Hi, we sell garden machines through dealers, and the grounds-care firms they supply keep asking for a robotic lawn mower that staff can leave alone all week. It should stay inside a buried boundary wire, keep 4,000 m² of lawn cut and climb 40 %. The cutting height has to be set from its controls, anywhere from 25 to 50 mm. It travels on a van shelf and one person lifts it, so keep it within 800 x 620 x 350 mm and under 15 kg. It runs on 18 V, averages 35 W and mows for 4.5 hours on a charge. It lives outdoors: IPX4.

The dock is finished. It gives 28 V, 7 A at most, through two sprung fingers. They press inward with 10 N each on faces 91 mm apart, 184 mm above the ground. People will be around the machine, so it must meet IEC 60335-2-107. It should slow down before things it can detect, and stop when it is bumped or lifted. The stop control takes a flat hand at 150 N, and the mower then stays stopped until somebody restarts it on purpose. A jammed wheel puts 10 N m on its drive, and nothing may break. Fleet managers want to see over the mobile network where each mower is and how it is doing. Dealers need to change blades on the lawn, and to reach packs and electronics with ordinary hand tools.

We expect 15,000 a year. The contract maker is a plastics moulder that also assembles. Its moulds can have plain side slides, but no collapsing or unscrewing cores, and assembly is by hand at benches.

The designer's answer:

**What the lawn and the battery allow**

35 W for 4.5 hours is 158 Wh. Two bought 18 V, 5 Ah packs hold 180 Wh, so a run uses 88 % of them. That is 8.75 Ah, which the dock's 7 A returns in 1.25 hours at best. The mower can therefore work nearly 19 hours a day.

Wheels of 245 mm at 50 rpm give 0.64 m/s. With a 240 mm cut that sweeps 553 m² an hour, or 10,400 m² a day. This is 2.6 times the lawn, which leaves room for the overlap of an irregular path.

**Two driven wheels and two free ones**

At 13.5 kg, a 40 % slope pulls back with 49 N. Rolling resistance of a tenth of the weight adds 12 N. Each of two driven wheels then needs 61 x 0.1225 / 2 = 3.7 N m, and I buy planetary gearmotors rated at 5 N m.

Four driven wheels would grip better. After the casters are taken off they add about 2.3 kg by estimate, which makes 15.8 kg, and they scrub the turf in every turn. So the drive wheels stand at the rear, near the packs, and two casters carry the nose. A caster wheel sweeps a circle of 75 mm radius and clears the blades' circle by 42 mm.

A jammed wheel loads the 8 mm shaft hardest at its 3 mm cross hole. With a net torsional modulus of about 68 mm³, 10 N m gives 146 MPa. The notch at the hole's edge sees about four times the full section's 100 MPa, and hardened steel yields only above 600. The pin carries 10 / 0.008 = 1,250 N in each of two shear planes, against 3,160 N. Two ball bearings, 26 mm apart in a glass-filled nylon housing, keep the wheel's side load out of the gearbox.

**Cutting on eighteen watts**

Rolling on level ground takes 13 N x 0.64 m/s, about 12 W with drive losses. Electronics take perhaps 5 W, so 18 W remain for cutting. At 2,300 rpm that is 0.07 N m, from a motor rated at 0.2.

A rigid bar passes every stone's blow to the shaft. Three thin blades that hang loose on screws fold back instead, and about 15 N of centrifugal force holds each one out. A 300 mm disc would fit the allowed width, but it meets a quarter more grass per metre, and the power budget has no room for that. With 240 mm in the middle of a 560 mm body, 160 mm lies between blade tips and each side. A dished aluminium plate runs on its own bearing under the disc, so that grass rubs on a nearly still surface.

**Moving the cutter through a sealed wall**

The disc has to rise and fall while its motor stays dry. A fixed motor with a sliding shaft needs a seal that both turns and slides in wet grass. I move the whole motor instead, in a cup that passes through the chassis floor, and close the gap with a rubber bellows.

An M10 x 1.5 screw lifts the cup. Its lead angle of 3° is self-locking, so vibration doesn't change the height. A small gearmotor drives it through 18 and 48 teeth: 300 rpm becomes 2.8 mm/s, rated at 150 N, for a moving weight of some 15 N. The cup slides on one rod in two lined bushes. A second rod, in a loose bore, only keeps it from turning.

**A shell that feels blows and lifting**

A sprung front bumper alone would miss blows from the side. If the mower pivoted at full wheel speed, its nose would move sideways at 0.64 x 554 / 232 = 1.5 m/s. So the whole outer shell floats on four sprung posts, about 10 mm in any level direction. Each post also lets it rise 8 mm when someone lifts it. Magnets are read through the chassis wall, so these sensors need no holes.

Stopping from full speed within 10 mm would take 20 m/s². Two ultrasonic eyes therefore slow the mower first. From 0.2 m/s the same 10 mm needs only 2 m/s². The eyes look ahead only, so the controller also holds the mower to 0.2 m/s in reverse, and the nose to 0.2 m/s in a pivot. The wheels then run at 0.2 x 232 / 554 = 0.08 m/s, and a half turn takes about 9 s.

**A stop that stays a stop**

A latching switch would need one more moving seal in the lid, besides the main switch's. The stop button instead carries a magnet, and its front edge hooks over the hatch. Pressing it 8° stops the drives and lets the hatch spring open. The drives run only with the button up and the hatch shut, after the start key has been pressed. Each magnet works two sensors: the controller reads one, and the other opens the motor supply directly.

The hatch can't spring open under a flat hand that covers it as well. Past 6° the button therefore also sets a latch, which keeps the motor supply off until the start key is pressed. Shutting the hatch pushes the button back only some 4°, which doesn't set it. A press of less than 6° can stop the drives and yet leave the hatch shut. Once they are armed, the controller therefore takes any press as a stop, and keeps the supply off until the start key is pressed again.

**Dry electronics and wires to a moving shell**

A tub and a lid hold every drive, pack and main board. A 4 mm foam cord lies in a 2.7 mm groove between them, squeezed by a third under 14 screws. Membrane vents even out the pressure.

The dock's contacts sit under fins on the nose, with outer faces 91 mm apart and, at mid-length, about 184 mm above the ground. Their leads and those of the eyes reach the chassis through one sealed plug, with a bow of slack for the float. The disc motor's cable has a loop for its 40 mm of travel. Coils at the nose and on the main board sense the boundary wire. Satellite, cellular and Bluetooth radios sit under the lid.

**Moulds for 15,000 a year**

At this volume injection moulds suit nearly every large piece. Main walls are 2.5 to 3 mm, with draft of mostly 1 to 3° and plain slides where a side needs holes. The shell and cover are ASA, which stands sunlight. The tub, which holds the caster bearings and takes the wheels' load, is glass-filled PP; the lid is PC-ABS. As no core may unscrew, the lifting nut's thread is tapped after moulding. The bumper, bellows and post boots are EPDM. Blades, contacts and battery strap are stamped, and the disc hub is sintered.

**Building it and opening it**

Casters, cutting motor and wheel units go into the tub first, then packs and boards. The lid is built up on its own bench, plugged in and screwed down. Disc, brushes and wheels follow. Last, the shell snaps onto its posts, its plug goes in, and the cover clips on.

Service runs backwards: unclip the cover, pull the plug, lift the shell off one post at a time, and undo 14 screws. The cover's catches slope at 45°, so that a firm pull bends them free; square ones would have to be prised. For blades, a main switch under the hatch cuts off the packs, and three 12 mm holes in the lower plate let a screwdriver reach the screws.

**Check against the brief**

- Size: met, 720 x 560 x 310 mm of 800 x 620 x 350.
- Mass: met, 13.5 kg of 15, which leaves 1.5 kg for the post locks and tail sensors.
- Lawn of 4,000 m²: to be tested. At 0.64 m/s the sweep is 2.6 times the area; the path, the slow pivots, the slow reversing and the cap on driving speed decide the rest.
- 40 % slope: met for torque straight uphill, 3.7 of 5 N m; turning on the slope is to be tested. Grip on wet grass is to be tested.
- Cutting height: met, 20 to 60 mm for the 25 to 50 asked.
- 18 V: met. 35 W and 4.5 hours: new packs hold enough energy, but the cutting power is to be tested. Packs that have lost more than 12.5 % of their capacity with age fall short. After how many charges that happens, and so whether larger packs are needed, has to be worked out from their maker's data.
- IPX4: to be tested. IEC 60335-2-107: missed while a raised tail isn't sensed; the rest is to be tested.
- Dock: met for spacing, 91 mm, and for current, 7 A through a plug for 15 A. Met for force too: on only 6 mm of the contact's lip, 10 N gives 94 MPa, which phosphor bronze bears. Height is met at mid-length only. The faces slope, so at 184 mm a finger meets their flat over 17 mm of travel; stopping within that is to be tested, and needs taller lips if it fails.
- Boundary wire and fleet link: provided for, reception to be tested.
- A week without staff: to be tested, for blunt blades and clogged grass.
- Slowing and bump: to be tested. An obstacle ahead that the eyes miss is hit at full driving speed, and the shell then reaches its stops. The controller caps that speed where tests find such a blow harmless. That costs sweep: at 0.4 m/s it would still be 1.6 times the lawn.
- Lift: missed at the tail. Only the front posts sense lifting, so a raised tail is left to a tilt sensor on the main board. It must allow 22° for the slope, with the tail 0.2 m up, so the rear posts need sensors too. Laid as at the front, their boards would hit the main board's guides in the lid, so their place and their leads have to be worked out. So has a sensor for the tail's grip, which moves no post.
- 150 N on the stop: to be tested. At the button's rear edge it puts 170 N on the edge of the magnet's post.
- Staying stopped: met once the hatch has sprung open; the start key under it must be pressed, and the hatch then shut. A flat hand can hold it shut, and the latch then keeps the motor supply off until that key is pressed. After a press too short for the latch, the controller does so. The latch's switching point of 6° lies 2° short of a full press and 2° beyond the push of a shutting hatch; it is to be tested.
- Jammed wheel: met by calculation for shaft and pin; the wheel's socket, the mounting and the gearbox are to be tested.
- Blades with hand tools: met, as the 12 mm holes pass the screws' 11 mm heads. Packs and electronics: to be tested, for the pull that frees the cover's six sloped catches.
- 15,000 a year within the maker's limits: met for the moulds, with no collapsing or unscrewing cores. The assembly time per mower, and so the number of benches, has to be worked out.

One trade-off can't stay. The post sockets let go at about 70 N by estimate, so that the shell comes off for service. Lifting the mower by one corner of its shell can exceed that. The proper grip is a pocket under the tail. A safe lift by the shell is therefore missed. Each socket needs a lock, freed by hand under the cover, that holds the whole mower, 13.5 x 9.81 = 132 N, with a tested margin. How it holds the ball and still lets the stud tilt by 19° has to be worked out.

Open points, not yet in the model that follows:
- Post locks and tail sensors hold up its release.
- So does the figure for the cap on driving speed, which blow tests must give.

design.py (build123d, millimetres) builds the pieces and their assembly, and ends with product, the parts list, where each made piece names the folder of its shop programs. Its other words: bodies: what moves as one, the first standing still; joins: how the copies of a body hold; joints: a tree, each at 0 in the pose drawn; stops: copies that meet at the end of a range; loops: pins that close a linkage; couples: gears, screws, belts and cables; rolls: how it runs on the floor; springs: their two ends; cables: drawn only; order: each copy with the way it comes from, and how far; show: about six seconds of the product at work; along: threaded on before the wire is fixed; slings: cloth or cord fast to two bodies; yearly: how many are made in a year; spec: the ratings, loads, sizes and flows of such a product; turn: leaves its place by turning; drives: what moves each axis; tools: tool points with their payload. Part 1 of 4:

FILE: design.py
"""Robotic lawn mower for boundary wire: a floating shell on a sealed chassis. The nose points to -x, the left side is -y."""

import math
from functools import cache

from build123d import *


# ---- Mouldings and screws in general
DRAFT = 1
WALL = 3
TRIM_WALL = 2.5
RIB = 1.8
COVE, ROOT_COVE, RIB_COVE = WALL / 2, 1, WALL / 4  # inside radii: between walls; in thin walls and at roots; round thin ribs
COVE_SINK = 0.02  # a radius that is added to a face runs out just under it
SHUT_OFF = 4  # the lean of steel that shuts on steel
CASE_SCREW, BUMPER_SCREW, SMALL_SCREW = (4.2, 16), (2.9, 16), (2.9, 9.5)  # thread-forming, diameter and length
CASE_PILOT, CASE_CLEAR, CASE_BOSS, LID_CLEAR = 3.3, 4.6, 9, 5.2
SMALL_PILOT, SMALL_CLEAR, SMALL_BOSS = 2.3, 3.2, 6.2
PRESS, BEARING_PRESS, GLUE = 0.06, 0.09, 0.1  # on the diameter; a pressed bearing is trapped between shoulders as well
END_FLOAT, MOULD_PLAY = 0.3, 0.6  # behind a pair of bearings; between long mouldings
LEAD_IN, SEAT_DRAFT = 0.5, 0.52  # a deep seat is drafted about its middle, and grips over its whole width
BOARD, BOARD_CORNER, BOARD_SLOT = 1.6, 2, 1.9
O_RING_GROOVE = (1.9, 1.15)  # width and depth, for a cord of 1.5

# ---- Shell: stations of the right half from nose to tail, each with its points on eight character lines
SHELL = (
    # hem, lip, belt, foot, shoulder, brow, cheek, crown
    ((-357, 0, 20), (-356, 0, 43), (-355, 0, 67), (-349, 0, 72), (-340, 0, 112), (-320, 0, 143), (-235, 0, 193), (48, 0, 260)),
    ((-356, 55, 20), (-355, 55, 43), (-354, 55, 67), (-348, 54, 72), (-337, 51, 112), (-317, 47, 143), (-233, 32, 193), (48, 9, 260)),
    ((-349, 106, 20), (-348, 106, 43), (-347, 105, 66), (-341, 103, 71), (-328, 99, 112), (-308, 90, 141), (-228, 60, 192), (49, 17, 260)),
    ((-343, 128, 20), (-342, 127, 55), (-341, 126, 93), (-335, 123, 97), (-321, 120, 112), (-301, 110, 140), (-223, 76, 192), (50, 24, 260)),
    ((-327, 168, 20), (-326, 167, 55), (-325, 166, 95), (-319, 162, 99), (-304, 158, 113), (-285, 143, 140), (-213, 99, 192), (52, 31, 260)),
    ((-298, 210, 20), (-297, 209, 55), (-296, 208, 96), (-290, 203, 100), (-280, 195, 114), (-262, 177, 141), (-198, 120, 193), (54, 38, 260)),
    ((-259, 240, 20), (-258, 239, 55), (-257, 238, 96), (-253, 231, 100), (-251, 221, 120), (-236, 200, 149), (-180, 136, 197), (57, 44, 260)),
    ((-232, 254, 20), (-232, 253, 45), (-231, 252, 73), (-228, 243, 79), (-225, 235, 131), (-211, 212, 160), (-162, 146, 202), (61, 49, 260)),
    ((-170, 270, 20), (-170, 269, 47), (-170, 268, 76), (-168, 255, 82), (-170, 247, 153), (-162, 224, 182), (-126, 152, 212), (66, 53, 260)),
    ((-100, 278, 20), (-100, 276, 50), (-100, 275, 82), (-100, 257, 89), (-98, 248, 175), (-102, 224, 201), (-84, 152, 221), (73, 57, 260)),
    ((-50, 280, 20), (-50, 278, 52), (-50, 276, 87), (-55, 248, 95), (-58, 219, 203), (-66, 200, 217), (-52, 144, 227), (80, 60, 260)),
    ((-6, 280, 20), (-6, 279, 54), (-6, 276, 91), (-20, 233, 101), (-20, 191, 227), (-26, 177, 230), (-16, 132, 233), (88, 62, 260)),
    ((30, 280, 20), (26, 279, 60), (12, 275, 108), (-3, 224, 118), (6, 181, 235), (2, 168, 238), (10, 126, 239), (97, 64, 260)),
    ((95, 281, 20), (88, 278, 112), (65, 268, 175), (45, 203, 187), (46, 174, 245), (44, 161, 248), (48, 122, 249), (111, 65, 260)),
    ((135, 281, 20), (130, 277, 175), (108, 259, 233), (88, 189, 250), (88, 169, 255), (88, 157, 258), (90, 120, 258), (128, 66, 261)),
    ((160, 281, 20), (155, 276, 213), (133, 255, 272), (126, 192, 294), (125, 166, 260), (125, 154, 263), (125, 119, 263), (145, 66, 262)),
    ((180, 281, 20), (177, 276, 221), (160, 257, 280), (155, 194, 302), (155, 164, 263), (155, 152, 266), (155, 118, 266), (162, 66, 264)),
    ((220, 281, 20), (220, 275, 226), (215, 258, 284), (218, 195, 308), (215, 161, 268), (213, 149, 271), (208, 116, 271), (192, 65, 268)),
    ((275, 280, 20), (272, 274, 229), (260, 256, 286), (274, 194, 312), (262, 157, 270), (259, 145, 273), (248, 112, 273), (220, 62, 270)),
    ((318, 277, 20), (311, 271, 222), (284, 250, 280), (291, 191, 305), (290, 153, 268), (283, 141, 272), (266, 107, 273), (232, 56, 270)),
    ((342, 252, 20), (335, 247, 210), (306, 232, 266), (308, 186, 285), (309, 147, 265), (299, 135, 271), (277, 100, 273), (240, 48, 270)),
    ((353, 200, 20), (347, 197, 203), (331, 190, 250), (325, 166, 262), (321, 135, 265), (309, 124, 271), (285, 90, 273), (245, 40, 270)),
    ((360, 130, 20), (354, 128, 198), (344, 124, 238), (337, 116, 254), (329, 104, 266), (316, 97, 273), (291, 70, 274), (249, 30, 270)),
    ((362, 62, 20), (356, 61, 196), (347, 60, 236), (340, 57, 254), (333, 54, 267), (320, 51, 275), (295, 37, 275), (251, 16, 270)),
    ((362, 0, 20), (356, 0, 196), (347, 0, 236), (341, 0, 254), (334, 0, 267), (321, 0, 275), (296, 0, 275), (252, 0, 270)),
)
SHELL_BLENDS = (14, 10, 14, 6, 18, 200)  # at lip, belt, foot, shoulder, brow and cheek
DECK = 8  # the first band of the shell that lies under the top cover
HEM = 28
ARCH = ((-420, HEM), (70, HEM, 25), (174, 192, 22), (304, 206, 100), (420, 206))  # lower edge, seen from the side
APRON_X, APRON = 300, ((90, 135, 20), (210, 196))  # tail between the wheels: z and half width
SPRUE_AT, SPRUE_D = (-40, 0), 10  # drains the deck
DECK_RIBS = ((-205, 184), (-175, 193), (-145, 204))  # x and lower edge
CORNER_GAP, CORNER_ENDS, CORNER_Z = 12, (-208, 108), (138, 180)  # a stop round each outrigger: its gap, its ends in x and y, its lower edge and root
CORNER_BRACES, CORNER_REACH = ((0, 90), (0, 135), (0, 170), (23, 180)), 95  # from the caster's axis: step inward and way; they run out in the deck
SCOOP, SCOOP_Z, SCOOP_DRAFT = (178, 268, 158, 180, 10), 272, 12  # a recess in the inner flank of each wheel arch
PLUG_WINDOW, PLUG_WINDOW_Z = (-198, -152, -40, 40, 10), 186  # under the top cover, where a hand reaches the shell's plug

# ---- Top cover
COVER_GAP, COVER_LAND = 0.3, 14
BONNET = (
    # foot, edge, two along the top, middle
    ((-240, 0, 170), (-230, 0, 197), (-150, 0, 231), (-30, 0, 266), (60, 0, 278)),
    ((-238, 48, 170), (-228, 42, 197), (-149, 30, 231), (-29, 18, 266), (61, 6, 278)),
    ((-230, 90, 170), (-220, 74, 197), (-144, 56, 230), (-26, 34, 266), (63, 12, 278)),
    ((-178, 106, 180), (-174, 88, 216), (-122, 66, 237), (-16, 44, 267), (68, 17, 279)),
    ((-106, 118, 200), (-104, 102, 239), (-74, 76, 251), (4, 52, 271), (78, 21, 280)),
    ((-22, 130, 220), (-20, 117, 259), (-4, 88, 267), (44, 58, 277), (96, 24, 282)),
    ((56, 156, 235), (58, 142, 266), (66, 102, 277), (92, 62, 283), (122, 26, 285)),
    ((140, 158, 245), (140, 146, 273), (140, 106, 283), (146, 63, 287), (154, 26, 288)),
    ((236, 153, 250), (234, 142, 278), (226, 104, 286), (208, 60, 289), (190, 24, 289)),
    ((304, 138, 250), (296, 129, 278), (272, 92, 286), (238, 50, 289), (206, 19, 289)),
    ((322, 74, 250), (313, 70, 280), (286, 52, 287), (250, 28, 289), (213, 10, 289)),
    ((324, 0, 250), (316, 0, 281), (288, 0, 287), (252, 0, 289), (215, 0, 289)),
)
BONNET_BLENDS = (8, 200, 200)
NOTCH, NOTCH_Z = ((-370, 114), (-324, 105, 30), (-256, 80, 100), (-217, 65, 6)), 200  # round the nose, at the height of its rear edge
HOOD = ((-16, 141, 262), (95, 131, 264))  # over each ultrasonic eye: x, y and top at the mouth and at the tail
HOOD_HALF, HOOD_TOP, HOOD_HIGH, HOOD_R, HOOD_LEAN = 27, 15, 38, 15, 8
WINDOW = ((40, 84, 22), (150, 90, 300), (242, 85, 50), (294, 55, 26))  # round hatch and stop button
WINDOW_Z, WINDOW_FLARE = 263, 20
SPOUT_X, SPOUT_D = 44.5, 12  # a notch in the window's lower edge
CLIPS = ((-190, 150, 180, 0), (90, 136, 247, 90), (215, 136, 257, 90))  # x, y, catch height and way of the barb
CLIP_WIDE, CLIP_THICK, CLIP_BARB, CLIP_NOTCH = 12, 1.8, 0.7, 4

# ---- Nose, with the charging contacts under its fins
NOSE_X, NOSE_Z, NOSE_RISE = -346, 170.5, 11.8  # front edge and slope of the insert's seat
TOWER = ((NOSE_X, 27, 6), (-219, 58, 6))
TOWER_FOOT, TOWER_DRAFT = 64, 3.5
INSERT = ((0, 27, 5), (17, 31, 2), (20, 43, 4), (72, 43, 20), (128, 57, 4))
INSERT_HIGH = (10.5, 4)
CONTACT_X, CONTACT_Y, CONTACT_T, CONTACT_R, CONTACT_LIP = (21, 70), (11, 45.5), 0.8, 1.6, 6
NOSE_SCREWS = ((26, 17), (40, 17))
TAB_Y, TAB_WIDE, TAB_LONG, TAB_HOLE = 8, 6.3, 13, 10  # blade terminal 6.3 x 0.8, DIN 46244
FLAG_Z, FLAG_WIRE = (-15, -5), (11.5, 0, -12.7)  # its receptacle

# ---- Bumper
BUMPER_T, BUMPER_PAD, BUMPER_GAP, BUMPER_FLANGE = 2.6, 2, 0.15, 13
BUMPER_STEP = ((-370, 121), (-335, 107))  # from its middle up to the pad on each corner, seen from above
BUMPER_END = ((-132, 20), (-182, 74))  # its slanted rear edge, seen from the side
BUMPER_SCREW_AT, BUMPER_SCREW_IN = (1, 4, 7, 9, 11, 14, 16), 3.6  # half stations along the hem
BUMPER_WASHER = (3.2, 4.8, 2.2, 8, 1)  # bore, sleeve and its length, flange and its thickness
BARB_AT, BARB_DOWN, BARB_STEM, BARB_D, BARB_LONG = (2, 6, 8, 10), 7, 4, 5.6, 5  # barbed studs behind the upper edge, at these half stations

# ---- Ultrasonic housing
EYE_Y, EYE_Z, EYE_D, EYE_LONG = HOOD[0][1], 247.5, 16, 10
SONAR_X, SONAR_HALF, SONAR_Z, SONAR_WALL = (-8, 32), 162, (213, 225), 2.2
TURRET_X, TURRET_HALF, TURRET_TOP, SLEEVE = 13, 13, 258.5, 6
SONAR_SCREWS = ((8, 62), (20, 106))
# Collision sensors: each Hall board in the lid lies on the flank of its magnet's field, behind it and further in.
# A blow from the front raises both readings, one from behind lowers both, and one from the side raises one and lowers the other.
BUMP_AT, BUMP_BOARD_Z, BUMP_MAGNET_AT, BUMP_MAGNET_Z = (21, 84), 195, (13, 90), 208.5

# ---- Drive wheels
AXLE_X, WHEEL_D, TRACK, WHEEL_W = 195, 245, 465, 36
AXLE_Z = WHEEL_D / 2
RIM_R, WHEEL_WALL, WHEEL_FACE, WHEEL_RIBS = 113, 4, 14, 10
TREAD_R, LUGS, LUG_WIDE = 118.5, 24, (12, 6)
WHEEL_WELL, WHEEL_FLOOR, WHEEL_SOCKET = 36, (-9.5, -5.5), -24.5
WASHER_SEAT, WASHER_Z, CAP_SCREW_Z = 21, -3.5, 11
SPOKES, CAP_SCREW_R, CAP_WALL = 5, 62, 2.2
WHEEL_CAP = (
    # spoke's edge (x, y, z), foot of its flank (x, y, z), middle of the dish (r, z): from the hub outward
    ((33, 19, 0), (36.5, 23.5, 0), (44.5, 0)),
    ((36.5, 20.5, 13), (40, 26, 13), (48.5, 13)),
    ((52, 17, 14), (49, 28, 12.5), (58, 12)),
    ((66, 14, 13.5), (66, 25, 4), (73, 3.5)),
    ((81, 11, 12.5), (97, 29, 4.5), (102, 4.5)),
    ((85, 10, 0), (100, 28, 0), (105, 0)),
)
GATE_POCKET = (101.5, 105.5, -3, 3, 1), 0.8  # in the wheel, under each tip of the cap, one of which has its gate: outline and depth
CENTRE_CAP_D, CENTRE_CAP_HIGH, CENTRE_CAP_RINGS = 58, 13, (8, 17)
CAP_FINGERS, CAP_FINGER_T, CAP_SLIT, CAP_CATCH = 4, 1.3, (3, 16), 0.5  # they snap behind the wheel's washer

# ---- Wheel units, measured outward from the gearbox's face
GEARBOX_Y, GEARBOX_D, GEARBOX_LONG, WHEEL_MOTOR_LONG = 162, 42, 46, 118
GEARBOX_PILOT, GEARBOX_PCD = 22, 35
SHAFT_D, SHAFT_END, SHAFT_PIN = 8, 54.5, 49
B698, B608 = (8, 19, 6), (8, 22, 7)  # ball bearings: bore, outside, width
WHEEL_BEARINGS, SEAL, SEAL_Z = (3, 29.5), (8, 16, 3), 37  # a 608 next to the gearbox, a 698 behind the seal
WHEEL_SPACER = WHEEL_BEARINGS[1] - WHEEL_BEARINGS[0] - B608[2] - END_FLOAT  # its length; it is cut from the casters' tube
CIRCLIP_Z = WHEEL_BEARINGS[1] + B698[2] + END_FLOAT
CIRCLIP_GROOVE, CIRCLIP_T = 7.6, 0.8  # DIN 471 8 x 0.8
FLANGE, FLANGE_T, FLANGE_SCREWS = (84, 50, 8), 4, (66, 32)
GASKET, GASKET_T, GASKET_GAP = (41, 50), 1.5, 1.2  # it seals on the gearbox too
HUB_Z, HUB_AF, HUB_LONG, HUB_END, HUB_BORE = 41, 22, 20, 45, 14.5
HUB_THREAD, HUB_PITCH, HUB_RELIEF = 12, 1.75, (9.2, 3)
HUB_PILOT, HUB_SHOULDER = 16, HUB_LONG + WASHER_Z - WHEEL_FLOOR[0]  # the pilot centres the wheel, and the washer stops on its end
CROSS_PIN, WHEEL_WASHER = (3, 20), (24, 5.5, 2.5)
BRUSH_X, BRUSH_Z, BRUSH_T, BRUSH_BLOCK, TUFTS = 60, 131, 8, 3.5, 8
HOLDER_SCREWS, BRUSH_SCREWS = (164, 180), (TRACK / 2 - 11, TRACK / 2 + 11)

# ---- Lower chassis
TUB = ((-250, 58, 20), (-205, 70, 25), (-150, 150, 28), (318, 150, 28))
TUB_DRAFT, RIM_Z, PARTING_Z, FLOOR_Z, SUMP_Z, SUMP_X = 1.5, 153, 147.4, 110, 62, 110
RIM_WIDE, GROOVE_WIDE, GROOVE_DEEP, CORD_D = 6.6, 4.4, 2.7, 4
EARS = ((-260.5, 30, 180), (-186, 116, 145), (-110, 160.5, 90), (-10, 160.5, 90), (110, 160.5, 90), (265, 160.5, 90), (328.5, 70, 0))  # x, y, outward
EAR_D, EAR_FOOT = 10, 136  # room for a 7.1 repair insert
OUTRIGGER = ((-222, 55), (-237, 140, 16), (-218, 152, 14), (-135, 149), (-150, 80))
OUTRIGGER_RIBS = ((-220, 63), (-177, 108), (-152, 141))
COLLAR_D = 51
HORNS, HORN_HALF, HORN_FOOT, SIDE_STOP = ((-248, -333), (316, 343.5)), (28, 9), 137, 258.5  # they stop the floating shell 11 to 12 from its middle
CRADLES, FLOOR_RIBS, DECK_BRACES = (70, 110), (235, 265), (-165, -120, 50)
STRINGERS = (-95, 95)
CLIP_POSTS, CLIP_Y = (-60, 10, 80), 132
GRIP, GRIP_DEEP = (248, 278, -55, 55, 12), 30  # the carrying handle: a pocket for four fingers under the tail
BATTERY, BATTERY_X, BATTERY_Y = (45, 105, 75), 146.5, 60.5
STRAP_WIDE, STRAP_T, STRAP_R, STRAP_LEG, STRAP_SCREW, STRAP_END, STRAP_FOOT = 20, 2, 2, 119, 131, 139, 83
PAD, PAD_GAP = (20, 30, 4), 2.7  # foam between strap and pack
STRAP_Z = SUMP_Z + WALL + BATTERY[2] + PAD_GAP
MAIN_BOARD, MAIN_BOARD_X, MAIN_BOARD_Z, MAIN_RIBS, MAIN_GUIDE = (250, 105), 298, 68, (-80, -25, 25, 80), 60
LOOP_BOARD, LOOP_BOARD_X, LOOP_BOARD_Z, LOOP_RIBS, LOOP_GUIDE = (80, 38), -236, 116, (-15, 15), 25
BOARD_FUNNEL = 4  # each side of the lid's slots; a board leans 1.3 at most in its guides

# ---- Casters
CASTER_X, CASTER_Y, CASTER_D, TRAIL = -220, 135, 90, 30
STEM_D, STEM_BEND, STEM_SIDE, CRANK_Z, STEM_TOP, STEM_TIP = 10, 12, 36, 98, 162, 30
STEM_THREAD = 14.5  # it runs two pitches under the bearing, so that the nut clamps
SWIVEL_Z, SPACER = 114, (8.2, 11, 24)
CASTER_TYRE = ((45, 0), (44, 13, 30), (34, 25.5, 9), (22, 24, 8), (14, 18))  # radius and half width
CASTER_WALL, CASTER_SEAT = 2.8, (SPACER[2] - END_FLOAT) / 2

# ---- Cutter, measured up from the blades
DISC_X, CUT_D, CUT_RANGE, CUT_HEIGHT = -25, 240, (20, 60), 40
BLADES, BLADE, BLADE_PIVOT_R, BLADE_HOLE, BLADE_BEVEL = 3, (35, 18, 0.6), 92, 6, 20
BLADE_SCREW = dict(head=11, head_high=2.4, shoulder=5.6, shoulder_high=1.5, thread=4, pitch=0.7, long=7, slot=1.2)
DISC = ((6.05, 11), (32, 11, 12), (78, 1.5, 12), (103, 1.5))  # underside
DISC_SCREW_R = 16
DISC_HUB = ((6, 9), (6, 14), (22, 14), (22, 18), (8, 18, 1), (8, 22.5))
MOTOR_D, MOTOR_LONG, MOTOR_Z, MOTOR_PILOT, MOTOR_PCD, MOTOR_FLAT = 57, 50, 31, 22, 38, 7.5
O_RING, DISC_SEAL, DISC_SEAL_Z, SEALING_WASHER = (50, 1.5), (10, 18, 4), 24.8, (7.2, 1.55, 1)
SKID_Z, SKID_T, SKID_HOLE, SKID_ACCESS, SKID_PEG_R, SKID_PEG, SKID_CAP_D, SKID_CAP_HIGH = 2, 1.5, 19, 12, 18, 6, 49, 7
INSERT_HOLE, INSERT_LONG, SKID_WASHER = 5.6, 8, (10, 2.35, 1)  # the hole of a heat-set insert M4, knurled to 6.3
SKID = ((SKID_HOLE / 2, 0), (27, 0, 12), (82, -7, 12), (101, -7, 6), (116, -1))  # upper face
SKID_D = 212

# ---- Cutting height, about the disc's axis
WELL_R, WELL_Z, WELL_HOLE, WELL_COLLAR = 56, 120, 36, 8
CARRIER_R, CARRIER_FOOT, ARM_Z, CARRIER_TOP, GUIDE_TOP, NUT_Z = 33, 21, 103, 115.5, 133.5, (106, 126)
GUIDE_R, ROD_D, ROD_LONG, ROD_Z = 52, 6, 84, 114
RODS = ((-48, -20), (0, GUIDE_R))  # the first guides, in two bushes beside the lead screw; the second only keeps the carrier from turning
GUIDE_BUSH, ROD_PLAY = (6, 8, 6), 0.5  # bore, outside and length; play on the second rod
ROD_FIT, ROD_SLOT = 0.06, 1.2  # in the bridge: play round the rods, and the length by which the second one's slot points to the first
SLEEVE_BORES = (GUIDE_BUSH[1], ROD_D + ROD_PLAY)
BRIDGE_Z = CUT_RANGE[1] + GUIDE_TOP
BRIDGE, LEGS, LEG_Z = (-85, 52, 72), ((-74, 62), (30, 62)), 129
LEAD_D, LEAD, JOURNAL, JOURNAL_FLAT, JOURNAL_PLAY = 10, 1.5, 6, 5.5, 0.04
BUSH = (6, 10, 6, 14, 2)  # bore, outside, length, flange and its thickness
MODULE, GEAR_TEETH, PINION_TEETH, GEAR_Z, GEAR_WIDE, BACKLASH = 1, 48, 18, 199.7, 6, 0.15
GEAR_CENTRES = MODULE * (GEAR_TEETH + PINION_TEETH) / 2
LIFT_D, LIFT_GEARS, LIFT_CAN, LIFT_LONG, LIFT_OFF, LIFT_RING, LIFT_BOSS, LIFT_SHAFT_LONG = 37, 22, 34.5, 53, 7, 31, (12, 6), 12.5
LIFT_ENCODER = 13
HOME_X, HOME_BOSS, HOME_MAGNET = 41, 8, (6, 3)
BELLOWS = ((33.7, 69), (45, 75), (36.5, 83), (45.5, 90.5), (37, 98), (46, 105), (39.7, 111))  # middle of its wall, from the ground
BELLOWS_T, BELLOWS_SQUEEZE, TIE = 1.5, 0.25, (4.8, 1.3)
RING_HIGH, RING_SCREW_R = 6, 50

# ---- Upper chassis
LID_Z, LID_DRAFT = RIM_Z + WALL, 3
DOME, DOME_Z = ((-128, 82, 18), (-40, 82, 20), (10, 147.5, 20), (315.5, 147.5, 26)), 205
BLISTER, BLISTER_Z = ((-245, 52, 14), (-110, 62, 14)), 168
HUMP, HUMP_Z = ((-110, 52, 16), (-44, 52, 16)), 210
CONSOLE, CONSOLE_Z = ((48, 82, 16), (150, 86, 300), (240, 82, 40), (290, 54, 20)), 246
LID_BRACES = (40, 85, 135, 180, 225)
BREATHER_AT, BEEPER_AT, PORT_D = (110, -118), (220, -24), 12
BULKHEAD_AT, BULKHEAD = (-175, 0), dict(thread=16, pitch=1.5, tail=12, flange=21, collar=3, nose=13, top=11, nut=20, nut_high=4)
SHELL_PLUG = dict(d=19, top=22, tail=12, level=15.5, reach=28, grip=0.4)
SWITCH_AT, SWITCH = (160, 58), dict(hole=23, panel=2.2, bezel=26, lip=2.2, depth=17, rocker=19.2, tip=10, tabs=3.5, tab_long=8)  # under the hatch
FORKS = (  # they pinch the leads that run in the lid: x, y, ceiling, depth, gap and way
    (-75, 90, RIM_Z, 14, 4, 0), (-60, -126, RIM_Z, 8, 3, 0), (-60, 126, RIM_Z, 8, 3, 0),
    (44, -40, DOME_Z - WALL, 10, 3, 90), (44, 40, DOME_Z - WALL, 10, 3, 90), (110, 90, DOME_Z - WALL, 10, 2.4, 0),
)
PANEL_BOARD, PANEL_X, PANEL_HOLES, BOARDS_Z = (150, 72), 198, (130, 60), 231.2
RADIO_BOARD, RADIO_X, RADIO_HOLES = (54, 100), 88, (42, 88)
ANTENNA, ANTENNA_AT = (96, 21, 0.2), (168, -60)
SONAR_BOARD, SONAR_BOARD_AT, SONAR_BOARD_HOLES = (130, 40), (112, 118, 188), (120, 30)
KEYS, LAMPS, KEY_HOLE = ((160, -20), (160, 20), (184, 0)), ((138, -14), (138, 0), (138, 14)), 14
FILM, FILM_X, FILM_R = (78, 72, 0.2), 162, 6
HALL_BOARD, HALL_SCREWS = (50, 18), 20

# ---- Plugs, in their boards' coordinates
MAIN_PLUG_Y = 41
MAIN_PLUGS = {"left battery": 113, "left wheel": 90, "loop": 68, "disc": 45, "home": 27, "panel": 10, "switch": -9, "height": -26, "sensors": -44, "charge": -60, "right wheel": -89, "right battery": -113}
LOOP_PLUG, HALL_PLUG, RADIO_PLUG, PANEL_PLUGS = (0, 11), (10, 4.5), (22.5, 0), ((70.5, -16), (-70.5, 0))
ANTENNA_PLUG = (-18, 8)
PANEL_CORES, RADIO_CORES, RIBBON_PITCH = 10, 12, 1.27
SONAR_PLUGS = {"main": (46, 12), "eyes": (-47, 0), "right lift": (-47, -13), "right bump": (-48, 14), "left bump": (-33, 14), "left lift": (-19, 14)}

# ---- Shell posts, measured up from their seats
POSTS = ((-110, -112, LID_Z), (-110, 112, LID_Z), (270, -118, DOME_Z), (270, 118, DOME_Z))
FLOAT, LIFT, LIFT_SENSORS = 10, 8, 2  # the front posts have them
POST_WELL, POST_DEEP, POST_BOARD_Z, POST_EAR_R, POST_EAR_ANGLE = 24, 24, -28, 21, 60
PLUNGER_D, SPIGOT_D, SPIGOT_HIGH, PLUNGER_TOP, MAGNET = 16, 12.9, 2.6, 4, (10, 3)
GATE_FLAT = 10.8  # on the plunger's foot, from its axis: the gate's vestige stays clear of the well
HEAD_BALL, HEAD_Z, FOOT_BALL, FOOT_THROAT, FOOT_KEY, FOOT_THREAD = 8, 44, 8, 6.6, 2.5, (3, 0.5, 5)  # the thread's diameter, pitch and length
STUD_FLANGE, STUD_FLANGE_D, STUD_FLANGE_T, STUD_NECK = 24, 20, 2, 4
FOOT_Z = (PLUNGER_TOP + STUD_FLANGE) / 2  # the stud pivots in the middle of its spring, which is only bent
FOOT_SEAT, STUD_HOLE = FOOT_BALL + 0.2, (6, 8.5)  # the hole is tapped and drilled so deep
FOOT_LIP = FOOT_Z + math.sqrt(FOOT_SEAT**2 - FOOT_THROAT**2) / 2
POST_TILT = round(math.degrees(math.asin(FLOAT / (HEAD_Z - FOOT_Z))))
SOCKET_SEAT, SOCKET_FLANGE, SOCKET_BARB, SOCKET_Z = 13, 17, 14.6, (39, 42, 48.5, 51.5)  # mouth, flange, barb and top
SOCKET_THROAT, SOCKET_MOUTH, SOCKET_PLAY, SOCKET_WAISTS = 6.6, 8.8, 0.16, (12, 11.2)  # the waists lie over the flange and under the barb
CAP_COLLAR, CAP_HIGH, CAP_D, CAP_O_RING = 26, 7.5, 33, (26, 1.5)
CAP_RIM_D, CAP_RIM_Z = 28, 6  # on the collar; the boot's bead lies under it
BOOT_T, BOOT_SIZE, BOOT_BORE = 1, 0.95, 27.2  # its cuffs are stretched onto cap and stud, and its bore over the rim
BOOT_CUFF_T, BOOT_LIPS, BOOT_VENT = 1.4, (8.7, 7.5), (1.5, 7.3)  # the lips' radii under and over the stud's flange; the vent's diameter and height
BOOT = (((BOOT_BORE + BOOT_T) / 2, 9), (19.5, 11), (11.5, 14), (19, 17), (11.5, 20), (19, 23.5), (10.2, 26.6))
POST_SPRING, HOLD_SPRING = (17, 2.2, STUD_FLANGE - PLUNGER_TOP), (21, 1.1, POST_DEEP - WALL)  # outside, wire, fitted length

# ---- Hatch and stop button
POD, POD_HEM, POD_DRAFT, POD_WALL = ((54, 70, 10), (150, 76, 300), (235, 72, 40), (280, 46, 18)), 257, 4, 2.4
CROWN_X, CROWN_Z, CROWN_R = 230, 288, (1400, 450)  # highest point; radii along and across
SEAM, SEAM_GAP = ((205, 100), (205, 46, 4), (215, 38, 4)), 1.2
HINGE_X, PIVOT_X, PIN_Z, PIN, PIN_PLAY, PIN_PRESS, PIN_END = 68, 216, 263, (3, 32), 0.2, 0.02, 70
LUG_Y, LUG_T, LUG_FRONT, KNUCKLE_Y = (42, 63), 3.6, 8.5, 65.6
HATCH_OPEN, BUTTON_PUSH, HATCH_NOTCH = 70, 8, 268.5
CATCH_Z, CATCH_END, CATCH_HALF = 284.5, 217.4, 12
BUTTON_SPRING, BUTTON_SPRING_X, BUTTON_MAGNET_X, MAGNET_POST = (9, 1, 20), 245, 266, 13
HATCH_MAGNET_AT = (190, 25, 248)  # the drives run only while the panel board senses it
HATCH_SPRING = dict(wire=1.1, r=3.75, turns=12, pitch=1.2, y=-59.9, up=10, down=35, leg=26)


# ---------------------------------------------------------------- sketches and plain features
ON = (Align.CENTER, Align.CENTER, Align.MIN)
CUT = Mode.SUBTRACT


def slope(degrees):
    return math.tan(math.radians(degrees))


def polar(r, degrees):
    return r * math.cos(math.radians(degrees)), r * math.sin(math.radians(degrees))


def sides(spots):
    """Each spot on the left and on the right."""
    return [(p[0], s * p[1], *p[2:]) for p in spots for s in (-1, 1)]


def both(half):
    """A whole outline from the corners of its right half."""
    return [*half, *((x, -y, *rest) for x, y, *rest in reversed(half))]


def rect(x0, x1, y0, y1, r=0):
    return [(x0, y0, r), (x1, y0, r), (x1, y1, r), (x0, y1, r)]


def rounded(corners, grow=0):
    """The outline through corners (x, y, radius), moved outward by grow."""
    points = [Vector(*c[:2]) for c in corners]
    hand = math.copysign(1, sum(a.cross(b).Z for a, b in zip(points, points[1:] + points[:1])))
    turns = []
    for k, corner in enumerate(corners):
        a, b = (points[k] - points[k - 1]).normalized(), (points[(k + 1) % len(points)] - points[k]).normalized()
        at = points[k] + Vector(a.Y + b.Y, -a.X - b.X) * (hand * grow / (1 + a.dot(b)))
        angle = math.atan2(a.cross(b).Z, a.dot(b))
        if len(corner) > 2 and corner[2] and abs(angle) > 1e-6:
            r = max(corner[2] + grow * hand * math.copysign(1, angle), 0.3)
            run = r * math.tan(abs(angle) / 2)
            turns.append((at - a * run, at + (b - a).normalized() * (r / math.cos(angle / 2) - r), at + b * run))
        else:
            turns.append((at,))
    edges = []
    for turn, after in zip(turns, turns[1:] + turns[:1]):
        edges += [Edge.make_three_point_arc(*turn)] if len(turn) > 1 else []
        edges.append(Edge.make_line(turn[-1], after[0]))
    return Wire(edges)


def plan(corners, z=0, grow=0):
    """A level sketch that faces up."""
    face = Face(rounded(corners, grow))
    return (face if face.normal_at().Z > 0 else -face).translate((0, 0, z))


def grid(long, wide, x=0):
    return sides([(x - long / 2, wide / 2), (x + long / 2, wide / 2)])


def section(corners, grow=0):
    """A sketch in x and z, to revolve or to extrude across."""
    return plan(corners, 0, grow).rotate(Axis.X, 90)


def strip(line, left, right):
    """Corners of a wall along an open line of (x, y, radius), reaching so far to its left and right."""
    ways = [Vector(b[0] - a[0], b[1] - a[1]).normalized() for a, b in zip(line, line[1:])]
    edges = [], []
    for (x, y, *r), a, b in zip(line, ways[:1] + ways, ways + ways[-1:]):
        across = Vector(-a.Y - b.Y, a.X + b.X) / (1 + a.dot(b))
        for edge, reach in zip(edges, (left, -right)):
            edge.append((x + across.X * reach, y + across.Y * reach, max(r[0] - reach * math.copysign(1, a.cross(b).Z), 0.3) if r else 0))
    return edges[0] + edges[1][::-1]


def tapered(corners, z0, z1, draft=DRAFT, grow=0):
    """Two sketches to loft: full size at z0, and narrower by the draft at z1."""
    return [plan(corners, z0, grow), plan(corners, z1, grow - abs(z1 - z0) * slope(draft))]


def block(corners, z0, z1, draft=DRAFT, grow=0):
    return Solid.make_loft([face.outer_wire() for face in tapered(corners, z0, z1, draft, grow)], ruled=True)


def peg(d, z0, z1, draft=0):
    """A round boss or hole on the z axis: d across at z0, and narrower by the draft at z1."""
    base, high = Plane((0, 0, z0), x_dir=(1, 0, 0), z_dir=(0, 0, z1 - z0)), abs(z1 - z0)
    return Solid.make_cone(d / 2, d / 2 - high * slope(draft), high, base) if draft else Solid.make_cylinder(d / 2, high, base)


def lead_in(d, mouth, way):
    """The chamfer at the mouth of a bore that runs up (1) or down (-1)."""
    return peg(d + 2 * LEAD_IN, mouth, mouth + way * (LEAD_IN + 0.2), 45)


def boss(d, pilot, end, root, deep):
    """A screw boss that thickens from its end to its root."""
    return peg(d, end, root, -DRAFT).cut(peg(pilot, end, end + math.copysign(deep, root - end)))


def rib(a, b, edge, root, thick=RIB, floor=None):
    """A rib from a to b in plan that thickens from its free edge to its root; it runs into a floor with a radius."""
    way = Vector(*b) - Vector(*a)
    solid = block(rect(0, way.length, -thick / 2, thick / 2), edge, root, -0.6)
    return (solid if floor is None else coved(solid, floor)).rotate(Axis.Z, math.degrees(math.atan2(way.Y, way.X))).translate((*a, 0))


def rounded_block(corners, z0, z1, draft, edge, grow=0):
    """A drafted block whose far edge is rounded."""
    solid = block(corners, z0, z1, draft, grow)
    return solid.fillet(edge + grow, solid.faces().sort_by(Axis.Z)[-1 if z1 > z0 else 0].edges())


def coved(solid, level, r=ROOT_COVE):
    """A boss or rib with a radius round its root, on a pad that lies within the floor or ceiling at that level."""
    bounds = solid.bounding_box()
    way = math.copysign(1, bounds.center().Z - level)
    pad = block(rect(bounds.min.X, bounds.max.X, bounds.min.Y, bounds.max.Y), level - way * COVE_SINK, level - way * WALL / 2, 0, r + 0.5)
    joined = pad.fuse(solid)
    return joined.fillet(r, new_edges(pad, solid, combined=joined))


def creases(solid, angle=55):
    """The edges at which the surface turns by more than that angle."""
    normals = {}
    for face in solid.faces():
        for edge in face.edges():
            normals.setdefault(edge, []).append(face.normal_at(edge @ 0.5))
    return ShapeList(edge for edge, ways in normals.items() if ways[0].get_angle(ways[-1]) > angle)


def flat_bore(d, flat, z0, z1):
    """A shaft or bore with one flat, toward +y."""
    return peg(d, z0, z1).cut(block(rect(-d, d, flat - d / 2, d), z0 - 1, z1 + 1, 0)).solid()


# ---------------------------------------------------------------- sculpted surfaces
def fair(stations, u):
    """The points of the character lines at u: each line is a cubic B-spline over the stations, mirrored at both ends."""
    flip = lambda row: [(x, -y, z) for x, y, z in row]
    rows = [flip(stations[1]), *stations, flip(stations[-2])]
    k = min(max(int(u), 0), len(stations) - 2)
    t = u - k
    weights = ((1 - t) ** 3, 3 * t**3 - 6 * t * t + 4, -3 * t**3 + 3 * t * t + 3 * t + 1, t**3)
    return [Vector(*(sum(w * p[i] for w, p in zip(weights, line)) / 6 for i in range(3))) for line in zip(*rows[k : k + 4])]


def profile(corners, blends):
    """Flats and blends from the hem to the crown, each as five points with their directions."""
    toward = lambda p, q, size: p + (q - p) * (size / math.hypot((q - p).length, size / 0.46))
    spans, start = [], corners[0]
    for before, corner, after, size in zip(corners, corners[1:], corners[2:], blends):
        a, b = toward(corner, before, size), toward(corner, after, size)
        spans += [(start, (start + a) / 2, a), (a, corner, b)]
        start = b
    spans.append((start, (start + corners[-1]) / 2, corners[-1]))
    return [[(a + (b - a) * (2 * t - t * t) + (c - b) * (t * t), (b - a) * (1 - t) + (c - b) * t) for t in (0, 0.25, 0.5, 0.75, 1)] for a, b, c in spans]


@cache
def surface(stations, blends):
    """Bands of five rows each; a row holds a point and its outward normal at every half station."""
    cuts = []
    for k in range(2 * len(stations) - 1):
        here, back, on = (profile(fair(stations, k / 2 + step), blends) for step in (0, -0.01, 0.01))
        cuts.append([[(p, up.cross(q[0] - o[0]).normalized()) for (p, up), o, q in zip(*band)] for band in zip(here, back, on)])
    return [list(zip(*band)) for band in zip(*cuts)]


def half_ring(points, spans=8):
    """A spline from the middle plane round to it again, in lengths of so many spans."""
    points = [Vector(p.X, p.Y * (0 < k < len(points) - 1), p.Z) for k, p in enumerate(points)]
    ends = [Vector(0, points[1].Y, 0), Vector(0, -points[-2].Y, 0)]
    spline = lambda row, ways: Edge.make_spline(row, ways, parameters=list(range(len(row))), scale=False)
    curve, cuts = spline(points, ends).geom_adaptor(), [*range(0, len(points) - 1, spans), len(points) - 1]
    return [spline(points[a : b + 1], [Vector(curve.DN(k, 1)) for k in (a, b)]) for a, b in zip(cuts, cuts[1:])]


def patches(band):
    """One face for each length. A stub gives the rows a corner, so that the loft pairs their lengths as they are and makes no slivers."""
    rows = [half_ring(row) for row in band]
    return Shell.make_loft([Wire([Edge.make_line(row[0] @ 0 - Vector(1, 1), row[0] @ 0), *row]) for row in rows]).faces()[1:]


def lofted(bands, caps=()):
    """The symmetric solid whose bands are lofted through their rows."""
    half = [face for band in bands for face in patches(band)]
    lids = [Face(Wire([*(edges := half_ring(row)), *(edge.mirror(Plane.XZ) for edge in edges)])) for row in caps]
    return Solid(Shell(half + [face.mirror(Plane.XZ) for face in half] + lids))


@cache
def skin(stations, blends, depth, floor, first=0, reach=0):
    """All that lies under a sculpted surface, depth inside it and down to floor; it begins reach before the band first."""
    bands = [[[p - n * depth for p, n in row] for row in band] for band in surface(stations, blends)[first:]]
    if reach:
        bands.insert(0, [[p + (p - q).normalized() * reach for p, q in zip(*bands[0][:2])], bands[0][0]])
    low, high = bands[0][0], bands[-1][-1]
    middle = (high[0] + high[-1]) / 2
    base = [Vector(p.X + (p.X - middle.X) * (p.Z - floor) / 5000, p.Y * (1 + (p.Z - floor) / 4000), floor) for p in low]
    top = [Vector((p.X + middle.X) / 2, p.Y / 2, middle.Z) for p in high]
    return lofted([[base, low], *bands, [high, top]], (base, top))


# ---------------------------------------------------------------- shell, cover, nose and bumper
NOSE = Location((NOSE_X, 0, NOSE_Z), (0, -NOSE_RISE, 0))
TAB_AT = sum(CONTACT_X) / 2, TAB_Y
CLIP_PLACES = [Location((x, s * y, z), (0, 0, s * way)) for x, y, z, way in CLIPS for s in (-1, 1)]


def hem_line(z, inward):
    """Points round the skirt at a height, so far inside its face."""
    low, high = surface(SHELL, SHELL_BLENDS)[0][::4]
    return [p + (q - p) * ((z - p.Z) / (q.Z - p.Z)) - Vector(n.X, n.Y).normalized() * inward for (p, n), (q, _) in zip(low, high)]


def bumper_spots():
    line = hem_line(HEM, BUMPER_SCREW_IN)
    return sides([(line[k].X, line[k].Y) for k in BUMPER_SCREW_AT])


def barb_spots():
    """Each barbed stud: its place on the skirt, and from there along x to its root in the bumper and to its barb behind the wall."""
    edge = surface(SHELL, SHELL_BLENDS)[2][-1]
    return sides([(p.X, p.Y, p.Z - BARB_DOWN, (0.8 + n.Y * BARB_STEM / 2) / n.X, -(WALL + n.Y * BARB_D / 2) / n.X) for p, n in (edge[k] for k in BARB_AT)])


def barb_holes(grow=0):
    return [Location((x, y, z), (0, 90, 0)) * peg(BARB_STEM, root - grow, barb + 1) for x, y, z, root, barb in barb_spots()]


def scoops(inside):
    right = block(rect(*SCOOP), SCOOP_Z - inside, 320, -SCOOP_DRAFT, inside * (1 - slope(SCOOP_DRAFT)))
    right = right.fillet(COVE + inside, right.faces().sort_by(Axis.Z)[0].edges())
    return [right, right.mirror(Plane.XZ)]


def tower(inside):
    """The nose's tower, up to the insert's seat."""
    foot = TOWER_FOOT - 6 * inside
    solid = block(both(TOWER), foot, 220, TOWER_DRAFT, (NOSE_Z - foot) * slope(TOWER_DRAFT) - inside)
    solid = solid.split(Plane(NOSE).offset(-inside), Keep.BOTTOM)
    return solid.fillet(COVE, solid.faces().sort_by(Axis.Z)[-1].edges()) if inside else solid


@cache
def shell_outside():
    with BuildPart() as body:
        add(skin(SHELL, SHELL_BLENDS, 0, 14))
        add(tower(0))
        add(scoops(0), mode=CUT)
    return body.part


def corner_stop():
    """A wall that hangs from the deck, and its braces; a blow on a corner brings it onto the outrigger before the posts have tilted to their end"""
    within = block(OUTRIGGER, *CORNER_Z, 0.6, CORNER_GAP)
    with BuildPart() as wall:
        loft(tapered(OUTRIGGER, *CORNER_Z, -0.6, CORNER_GAP + RIB), ruled=True)
        loft(tapered(rect(NOSE_X, *CORNER_ENDS, SIDE_STOP), *CORNER_Z, -0.6), ruled=True, mode=Mode.INTERSECT)
        add(within, mode=CUT)
    with BuildPart() as braces:
        with Locations(*[Location((CASTER_X, CASTER_Y - step), (0, 0, way)) for step, way in CORNER_BRACES]):
            add(rib((0, 0), (CORNER_REACH, 0), *CORNER_Z))
        add(block(OUTRIGGER, *CORNER_Z, 0, CORNER_GAP + RIB / 2), mode=CUT)
    return [[part, part.mirror(Plane.XZ)] for part in (wall.part, braces.part)]


@cache
def shell_room():
    """The hollow of the shell, less its bosses and ribs"""
    stops, braces = corner_stop()
    with BuildPart() as inside:
        with Locations(*bumper_spots()):
            add(peg(SMALL_BOSS, HEM - 2, 100, -0.5))
        with Locations(*sides(SONAR_SCREWS)):
            add(peg(SMALL_BOSS, SONAR_Z[1], 262, -0.8))
            add(peg(SMALL_PILOT, SONAR_Z[1], SONAR_Z[1] + 10), mode=CUT)
        with Locations(*CLIP_PLACES):
            add(block(rect(-5, 3.4, -CLIP_WIDE / 2 - 2.4, CLIP_WIDE / 2 + 2.4), 0, 22, -DRAFT))
        for x, edge in DECK_RIBS:
            add(rib((x, -135), (x, 135), edge, edge + 22))
        add(scoops(WALL))
    with BuildPart() as room:
        add(skin(SHELL, SHELL_BLENDS, WALL, 10))
        add(tower(WALL))
        add(stops, mode=CUT)
        fillet(room.edges(Select.NEW), ROOT_COVE)
        add(braces, mode=CUT)
        with Locations(*POSTS):
            add(peg(SOCKET_SEAT + 7, SOCKET_Z[1], 75, -DRAFT), mode=CUT)
            fillet(room.edges(Select.NEW), ROOT_COVE)
            add(peg(SOCKET_SEAT, SOCKET_Z[0], SOCKET_Z[2] + 1))
        add(inside.part, mode=CUT)
        with Locations(*bumper_spots()):
            add(peg(SMALL_PILOT, HEM - 4, HEM + 15))
    return room.part


@cache
def under_hem(sketch=plan):
    """All that lies under the shell's lower edge."""
    (low, narrow, r), (high, wide) = APRON
    with BuildPart() as below:
        extrude(sketch([(ARCH[0][0], -20), *ARCH, (ARCH[-1][0], -20)]).rotate(Axis.X, 90), 340, both=True)
        with BuildSketch(Plane.YZ.offset(APRON_X)):
            add(sketch([(-narrow, low, r), (narrow, low, r), (wide, high), (-wide, high)]))
        extrude(amount=130, mode=CUT)
    return below.part


@cache
def deck_windows():
    """Openings of the deck under the top cover"""
    with BuildPart() as windows:
        loft(tapered(both(WINDOW), 235, 290, -3, 9), ruled=True)
        loft(tapered(rect(*PLUG_WINDOW), PLUG_WINDOW_Z, 235, -3), ruled=True)
        with Locations(*POSTS):
            add(peg(SOCKET_BARB + 0.8, SOCKET_Z[2], 75, -DRAFT))
        with Locations((0, -EYE_Y), (0, EYE_Y)):
            add(block(rect(SONAR_X[0] - SLEEVE - 1.5, TURRET_X + 1.5, -TURRET_HALF - 1, TURRET_HALF + 1, 3), SONAR_Z[1], 255, -3))
        with Locations(*CLIP_PLACES):
            add(block(rect(-CLIP_THICK - CLIP_BARB - 0.1, 0.02, -CLIP_WIDE / 2 - 0.4, CLIP_WIDE / 2 + 0.4), -1, 24, -DRAFT))
            add(block(rect(-1, CLIP_BARB + 0.2, -CLIP_WIDE / 2 - 0.6, CLIP_WIDE / 2 + 0.6), CLIP_NOTCH - 0.2, 24, -DRAFT))
        for spots, d in ((NOSE_SCREWS, 4), ([TAB_AT], TAB_HOLE)):
            with Locations(*[(NOSE * Pos(x, y, -WALL / 2)).position for x, y in sides(spots)]):
                add(peg(d, -3, 4, -3))
    return windows.part


def make_shell():
    with BuildPart() as shell:
        add(shell_outside())
        add([under_hem(), deck_windows(), *barb_holes()], mode=CUT)
        add(shell_room(), mode=CUT)
        with Locations(SPRUE_AT):
            add(peg(SPRUE_D, 215, 260), mode=CUT)
    return shell.part


def hood(side, inside):
    """The tunnel over an ultrasonic eye; its mouth leans back, so that the mould's halves meet there."""
    arch = [(-HOOD_HALF, -HOOD_HIGH - 2 * inside), (HOOD_HALF, -HOOD_HIGH - 2 * inside), (HOOD_TOP, 0, HOOD_R), (-HOOD_TOP, 0, HOOD_R)]
    planes = [Plane((x + way * inside / 5, side * y, top), x_dir=(0, 1, 0), z_dir=(1, 0, way * slope(HOOD_LEAN))) for (x, y, top), way in zip(HOOD, (-1, 1))]
    return Solid.make_loft([plane.location * rounded(arch, -inside) for plane in planes], ruled=True)


@cache
def cover_outside():
    with BuildPart() as body:
        add(skin(SHELL, SHELL_BLENDS, -COVER_GAP - TRIM_WALL, 96, DECK))
        add(skin(BONNET, BONNET_BLENDS, 0, 160))
        fillet(body.edges(Select.NEW), ROOT_COVE)
        add([hood(side, 0) for side in (-1, 1)])
    return body.part


@cache
def cover_clips():
    """Snap arms that hook under the shell's deck; their catches slope at 45 degrees, so that a firm pull frees them"""
    arm = [(-CLIP_THICK, -4), (-0.9, -4), (CLIP_BARB, -1), (CLIP_BARB, -CLIP_BARB), (0, 0), (0, CLIP_NOTCH), (CLIP_BARB, CLIP_NOTCH + 0.05), (CLIP_BARB + 0.3, 30), (-CLIP_THICK - 0.4, 30)]
    with BuildPart() as clip:
        extrude(section(arm), CLIP_WIDE / 2 + 1, both=True)
        loft(tapered(rect(-9, 9, -CLIP_WIDE / 2, CLIP_WIDE / 2), -5, 31, -0.6), ruled=True, mode=Mode.INTERSECT)
    return [place * clip.part for place in CLIP_PLACES]


@cache
def cover_room():
    with BuildPart() as room:
        add(skin(SHELL, SHELL_BLENDS, -COVER_GAP, 80, DECK, COVER_LAND))
        add(skin(BONNET, BONNET_BLENDS, TRIM_WALL, 150))
        add([hood(side, TRIM_WALL) for side in (-1, 1)])
        loft(tapered(both(WINDOW), WINDOW_Z, 300, -WINDOW_FLARE, TRIM_WALL), ruled=True, mode=CUT)
        fillet(room.edges(Select.NEW), ROOT_COVE)
        add(cover_clips(), mode=CUT)
    return room.part


@cache
def cover_windows():
    with BuildPart() as windows:
        loft(tapered(both(WINDOW), WINDOW_Z - 1, 305, -WINDOW_FLARE, -slope(WINDOW_FLARE)), ruled=True)
        loft(tapered(both(NOTCH), 90, 230, -SHUT_OFF, (90 - NOTCH_Z) * slope(SHUT_OFF)), ruled=True)
    return windows.part


def make_top_cover():
    with BuildPart() as cover:
        add(cover_outside())
        add(cover_windows(), mode=CUT)
        add(cover_room(), mode=CUT)
        with Locations((SPOUT_X, 0)):
            add(peg(SPOUT_D, WINDOW_Z - 3, 295), mode=CUT)
    return cover.part


def make_nose_insert():
    front, rear = INSERT_HIGH
    top = Plane((0, 0, front), z_dir=(front - rear, 0, INSERT[-1][0]))
    face = Plane((0, 0, 0), z_dir=(-1, 0, slope(NOSE_RISE + TOWER_DRAFT)))
    with BuildPart() as pocket:
        loft(tapered(both(INSERT), -1, front, TOWER_DRAFT, -TRIM_WALL), ruled=True)
        split(bisect_by=top.offset(-TRIM_WALL), keep=Keep.BOTTOM)
        fillet(pocket.faces().sort_by(Axis.Z).filter_by(lambda f: f.normal_at().Z > 0.9)[-1].edges(), ROOT_COVE)
        split(bisect_by=face.offset(-TRIM_WALL), keep=Keep.BOTTOM)
        with Locations(*sides(NOSE_SCREWS)):
            add(peg(SMALL_BOSS, CONTACT_T, front, -DRAFT), mode=CUT)
    with BuildPart() as insert:
        loft(tapered(both(INSERT), 0, front + 1, TOWER_DRAFT), ruled=True)
        split(bisect_by=face, keep=Keep.BOTTOM)
        split(bisect_by=top, keep=Keep.BOTTOM)
        add(pocket.part, mode=CUT)
        extrude(plan(rect(CONTACT_X[0] - 0.2, CONTACT_X[1] + 0.2, -50, 50)), CONTACT_T, mode=CUT)
        with Locations(*sides(NOSE_SCREWS)):
            add(peg(SMALL_PILOT, 0, 7.1), mode=CUT)
    return insert.part

def make_charging_contact():
    """Its holes are symmetric, so that one piece serves both sides."""
    middle, half = sum(CONTACT_X) / 2, (CONTACT_X[1] - CONTACT_X[0]) / 2
    with BuildPart() as contact:
        with BuildSketch(Plane.YZ):
            add(plan(strip([(CONTACT_Y[0], 0), (CONTACT_Y[1], 0, CONTACT_R + CONTACT_T), (CONTACT_Y[1], CONTACT_LIP)], CONTACT_T, 0)))
        extrude(amount=half, both=True)
        with BuildSketch(Plane.YZ):
            add(plan(strip([(TAB_Y + CONTACT_T / 2, -TAB_LONG), (TAB_Y + CONTACT_T / 2, 0, CONTACT_R), (CONTACT_Y[0], 0)], CONTACT_T, 0)))
        extrude(amount=TAB_WIDE / 2, both=True)
        with Locations(*[(s * (x - middle), y) for x, y in NOSE_SCREWS for s in (-1, 1)]):
            Hole(SMALL_CLEAR / 2)
    return contact.part


def front_ring(row):
    """A ring of the row's front part and its mirror image."""
    return row[:22] + [Vector(-p.X, p.Y, p.Z) for p in row[21::-1]]


def make_bumper():
    """It follows the skirt up to the belt; a pad on each corner begins with a step, and runs out where the belt drops."""
    bands = surface(SHELL, SHELL_BLENDS)[:3]
    thick = [BUMPER_T + BUMPER_PAD * (min(max((p.Z - 68) / 12, 0), 1) if p.X > BUMPER_STEP[1][0] else 1) for p, _ in bands[2][-1]]
    outer = lambda row: [p + n * t for (p, n), t in zip(row, thick)]
    inner = lambda row: [p + n * BUMPER_GAP for p, n in row]
    edge = bands[2][-1]
    crest = [[p + n * (BUMPER_GAP + (t - BUMPER_GAP) * out) - Vector(0, 0, down) for (p, n), t in zip(edge, thick)] for out, down in ((1, 3), (0.75, 0.9), (0, 0))]
    sole = HEM - BUMPER_T
    toe = [p + (q - p) * t for p, q, t in zip(hem_line(sole, 0), hem_line(sole, -1), thick)]
    flange = [hem_line(HEM, -BUMPER_GAP), hem_line(HEM, BUMPER_FLANGE), hem_line(sole, BUMPER_FLANGE), toe]
    walls = [[toe, outer(bands[1][2]), crest[0]], crest, [crest[-1], inner(bands[1][2]), flange[0]], *zip(flange, flange[1:])]
    middle = [front_ring(hem_line(z, -BUMPER_T)) for z in (10, 110)]
    with BuildPart() as bumper:
        add(lofted([[front_ring(row) for row in band] for band in walls]))
        add(block(both(BUMPER_STEP), 15, 105, 0).cut(lofted([middle], middle)), mode=CUT)
        (x0, z0), (x1, z1) = BUMPER_END
        extrude(section([(x0, z0), (x1, z1), (x1, 330), (400, 330), (400, z0)]), 320, both=True, mode=CUT)
        with Locations(*bumper_spots()):
            add(peg(BUMPER_WASHER[1], sole - 1, HEM + 0.1), mode=CUT)
        for x, y, z, root, barb in barb_spots():
            with Locations(Location((x, y, z), (0, 90, 0))):
                add([peg(BARB_STEM, root, barb), peg(BARB_D, barb, barb + BARB_LONG, 15)])
    return bumper.part


def turret(inside):
    solid = block(rect(SONAR_X[0], TURRET_X, -TURRET_HALF, TURRET_HALF), SONAR_Z[0] + 1, TURRET_TOP - inside, grow=-inside)
    solid = solid.fillet(9 - inside, solid.faces().sort_by(Axis.Z)[-1].edges().filter_by(Axis.X))
    return solid.fillet(ROOT_COVE + SONAR_WALL - inside, solid.faces().sort_by(Axis.X)[-1].edges().sort_by(Axis.Z)[1:])


def make_ultrasonic_housing():
    """A channel under the deck, with a turret behind each eye; it carries the collision magnets too."""
    (x0, x1), (hem, roof) = SONAR_X, SONAR_Z
    channel = rect(x0 - 1, x1, -SONAR_HALF, SONAR_HALF, 4)
    with BuildPart() as housing:
        loft(tapered(channel, hem, roof), ruled=True)
        for y in (-EYE_Y, EYE_Y):
            with Locations((0, y)):
                add(turret(0))
            fillet(housing.edges(Select.NEW).filter_by(lambda e: e.center().X > x0 + 1), ROOT_COVE)
            with Locations(Location((x0 + 2, y, EYE_Z), (0, -90, 0))):
                add(peg(EYE_D + 3.6, 0, SLEEVE + 2, DRAFT))
        add(rounded_block(channel, hem - 1, roof - SONAR_WALL, DRAFT, ROOT_COVE + SONAR_WALL, -SONAR_WALL), mode=CUT)
        for y in (-EYE_Y, EYE_Y):
            with Locations((0, y)):
                add(turret(SONAR_WALL), mode=CUT)
            with Locations(Location((x0 + 4, y, EYE_Z), (0, -90, 0))):
                add(peg(EYE_D + GLUE, 0, SLEEVE + 5), mode=CUT)
        with Locations(*sides([BUMP_MAGNET_AT])):
            add(coved(peg(MAGNET[0] + 3.4, BUMP_MAGNET_Z, roof - 1, -DRAFT), roof - SONAR_WALL))
            add([peg(MAGNET[0] + GLUE, BUMP_MAGNET_Z, BUMP_MAGNET_Z + MAGNET[1]), peg(MAGNET[0] - 1, BUMP_MAGNET_Z, roof - SONAR_WALL, DRAFT)], mode=CUT)
        with Locations(*sides(SONAR_SCREWS)):
            add(peg(SMALL_CLEAR, hem, roof + 1), mode=CUT)
    return housing.part


# ---------------------------------------------------------------- hatch and stop button
def pod(inside):
    """Hatch and stop button as one crowned cap, or the hollow under them."""
    along, across = CROWN_R[0] - inside, CROWN_R[1] - inside
    edge = along - across + math.sqrt(across**2 - 90**2)
    with BuildPart() as crown:
        with BuildSketch(Plane((CROWN_X, 0, CROWN_Z - CROWN_R[0]), x_dir=(0, 1, 0), z_dir=(1, 0, 0))) as sketch:
            with BuildLine():
                Bezier((-90, edge), (0, 2 * along - edge), (90, edge))
                Polyline((90, edge), (90, edge - 60), (-90, edge - 60), (-90, edge))
            make_face()
        axle = Axis((CROWN_X, 0, CROWN_Z - CROWN_R[0]), (0, 1, 0))
        revolve(sketch.sketch.face().rotate(axle, -9), axle, 13)
        loft(tapered(both(POD), POD_HEM - inside, CROWN_Z + 5, POD_DRAFT, inside * (slope(POD_DRAFT) - 1)), ruled=True, mode=Mode.INTERSECT)
        fillet(crown.faces().sort_by(SortBy.AREA).filter_by(lambda f: f.center().Z > POD_HEM + 10)[-1].edges(), 5 - inside)
    return crown.part


def seam(gap):
    """All that lies behind the seam between hatch and button; the seam leans forward."""
    return block(both([(300, 100), *SEAM]), CROWN_Z + 2, POD_HEM - 2, 3, gap + 2 * slope(3))


def knuckles(x):
    return [rib((x, s * KNUCKLE_Y), (x, s * 80), POD_HEM, CROWN_Z, 7.5) for s in (-1, 1)]


def pin_hole(x, d):
    return peg(d, -90, 90).rotate(Axis.X, 90).translate((x, 0, PIN_Z))


def spring_pad_z():
    s = HATCH_SPRING
    return PIN_Z + s["r"] * math.cos(math.radians(s["up"])) + s["leg"] * math.sin(math.radians(s["up"])) + s["wire"] / 2


def hatch_notch():
    return block(rect(POD[0][0] - 4, HINGE_X - 6, -KNUCKLE_Y, KNUCKLE_Y), POD_HEM - 1, HATCH_NOTCH, 3, 0.4)


def magnet_post(foot, top):
    """A hollow post that hangs from the crown, with a magnet's seat in its end."""
    return peg(MAGNET_POST, foot, top, -0.8).cut(peg(MAGNET[0] + GLUE, foot, foot + MAGNET[1]), peg(MAGNET[0] - 0.6, foot, top - 1.5, 0.8))


def hatch_body():
    end = SEAM[-1][0]
    with BuildPart() as room:
        add(pod(POD_WALL))
        add(knuckles(HINGE_X), mode=CUT)
        with Locations((HINGE_X + 25, HATCH_SPRING["y"] + hatch_spring_long())):
            add(block(rect(-2.2, 2.2, -4, 4), spring_pad_z(), CROWN_Z, -DRAFT), mode=CUT)
        for y in (-25, 25):
            add(rib((HINGE_X + 45, y), (HATCH_MAGNET_AT[0] - MAGNET_POST / 2 + 0.5, y), CROWN_Z - 10, CROWN_Z, 1.4), mode=CUT)
        add(block(rect(end - 3, end + 4, -CATCH_HALF, CATCH_HALF), CATCH_Z - 2.4, CROWN_Z, 0), mode=CUT)
    with BuildPart() as hatch:
        add(pod(0))
        add([room.part, seam(SEAM_GAP / 2)], mode=CUT)
        add(hatch_notch(), mode=CUT)
        tongue = [(end - 3, CATCH_Z - 2.4), (CATCH_END - 1.8, CATCH_Z - 2.4), (CATCH_END, CATCH_Z - 0.6), (CATCH_END, CATCH_Z), (end - 3, CATCH_Z)]
        extrude(section(tongue), CATCH_HALF, both=True)
        with Locations(HATCH_MAGNET_AT[:2]):
            add(magnet_post(HATCH_MAGNET_AT[2], CROWN_Z - 2.5))
    return hatch.part


def make_hatch():
    with BuildPart() as hatch:
        add(hatch_body())
        add(pin_hole(HINGE_X, PIN[0] + PIN_PLAY), mode=CUT)
    return hatch.part
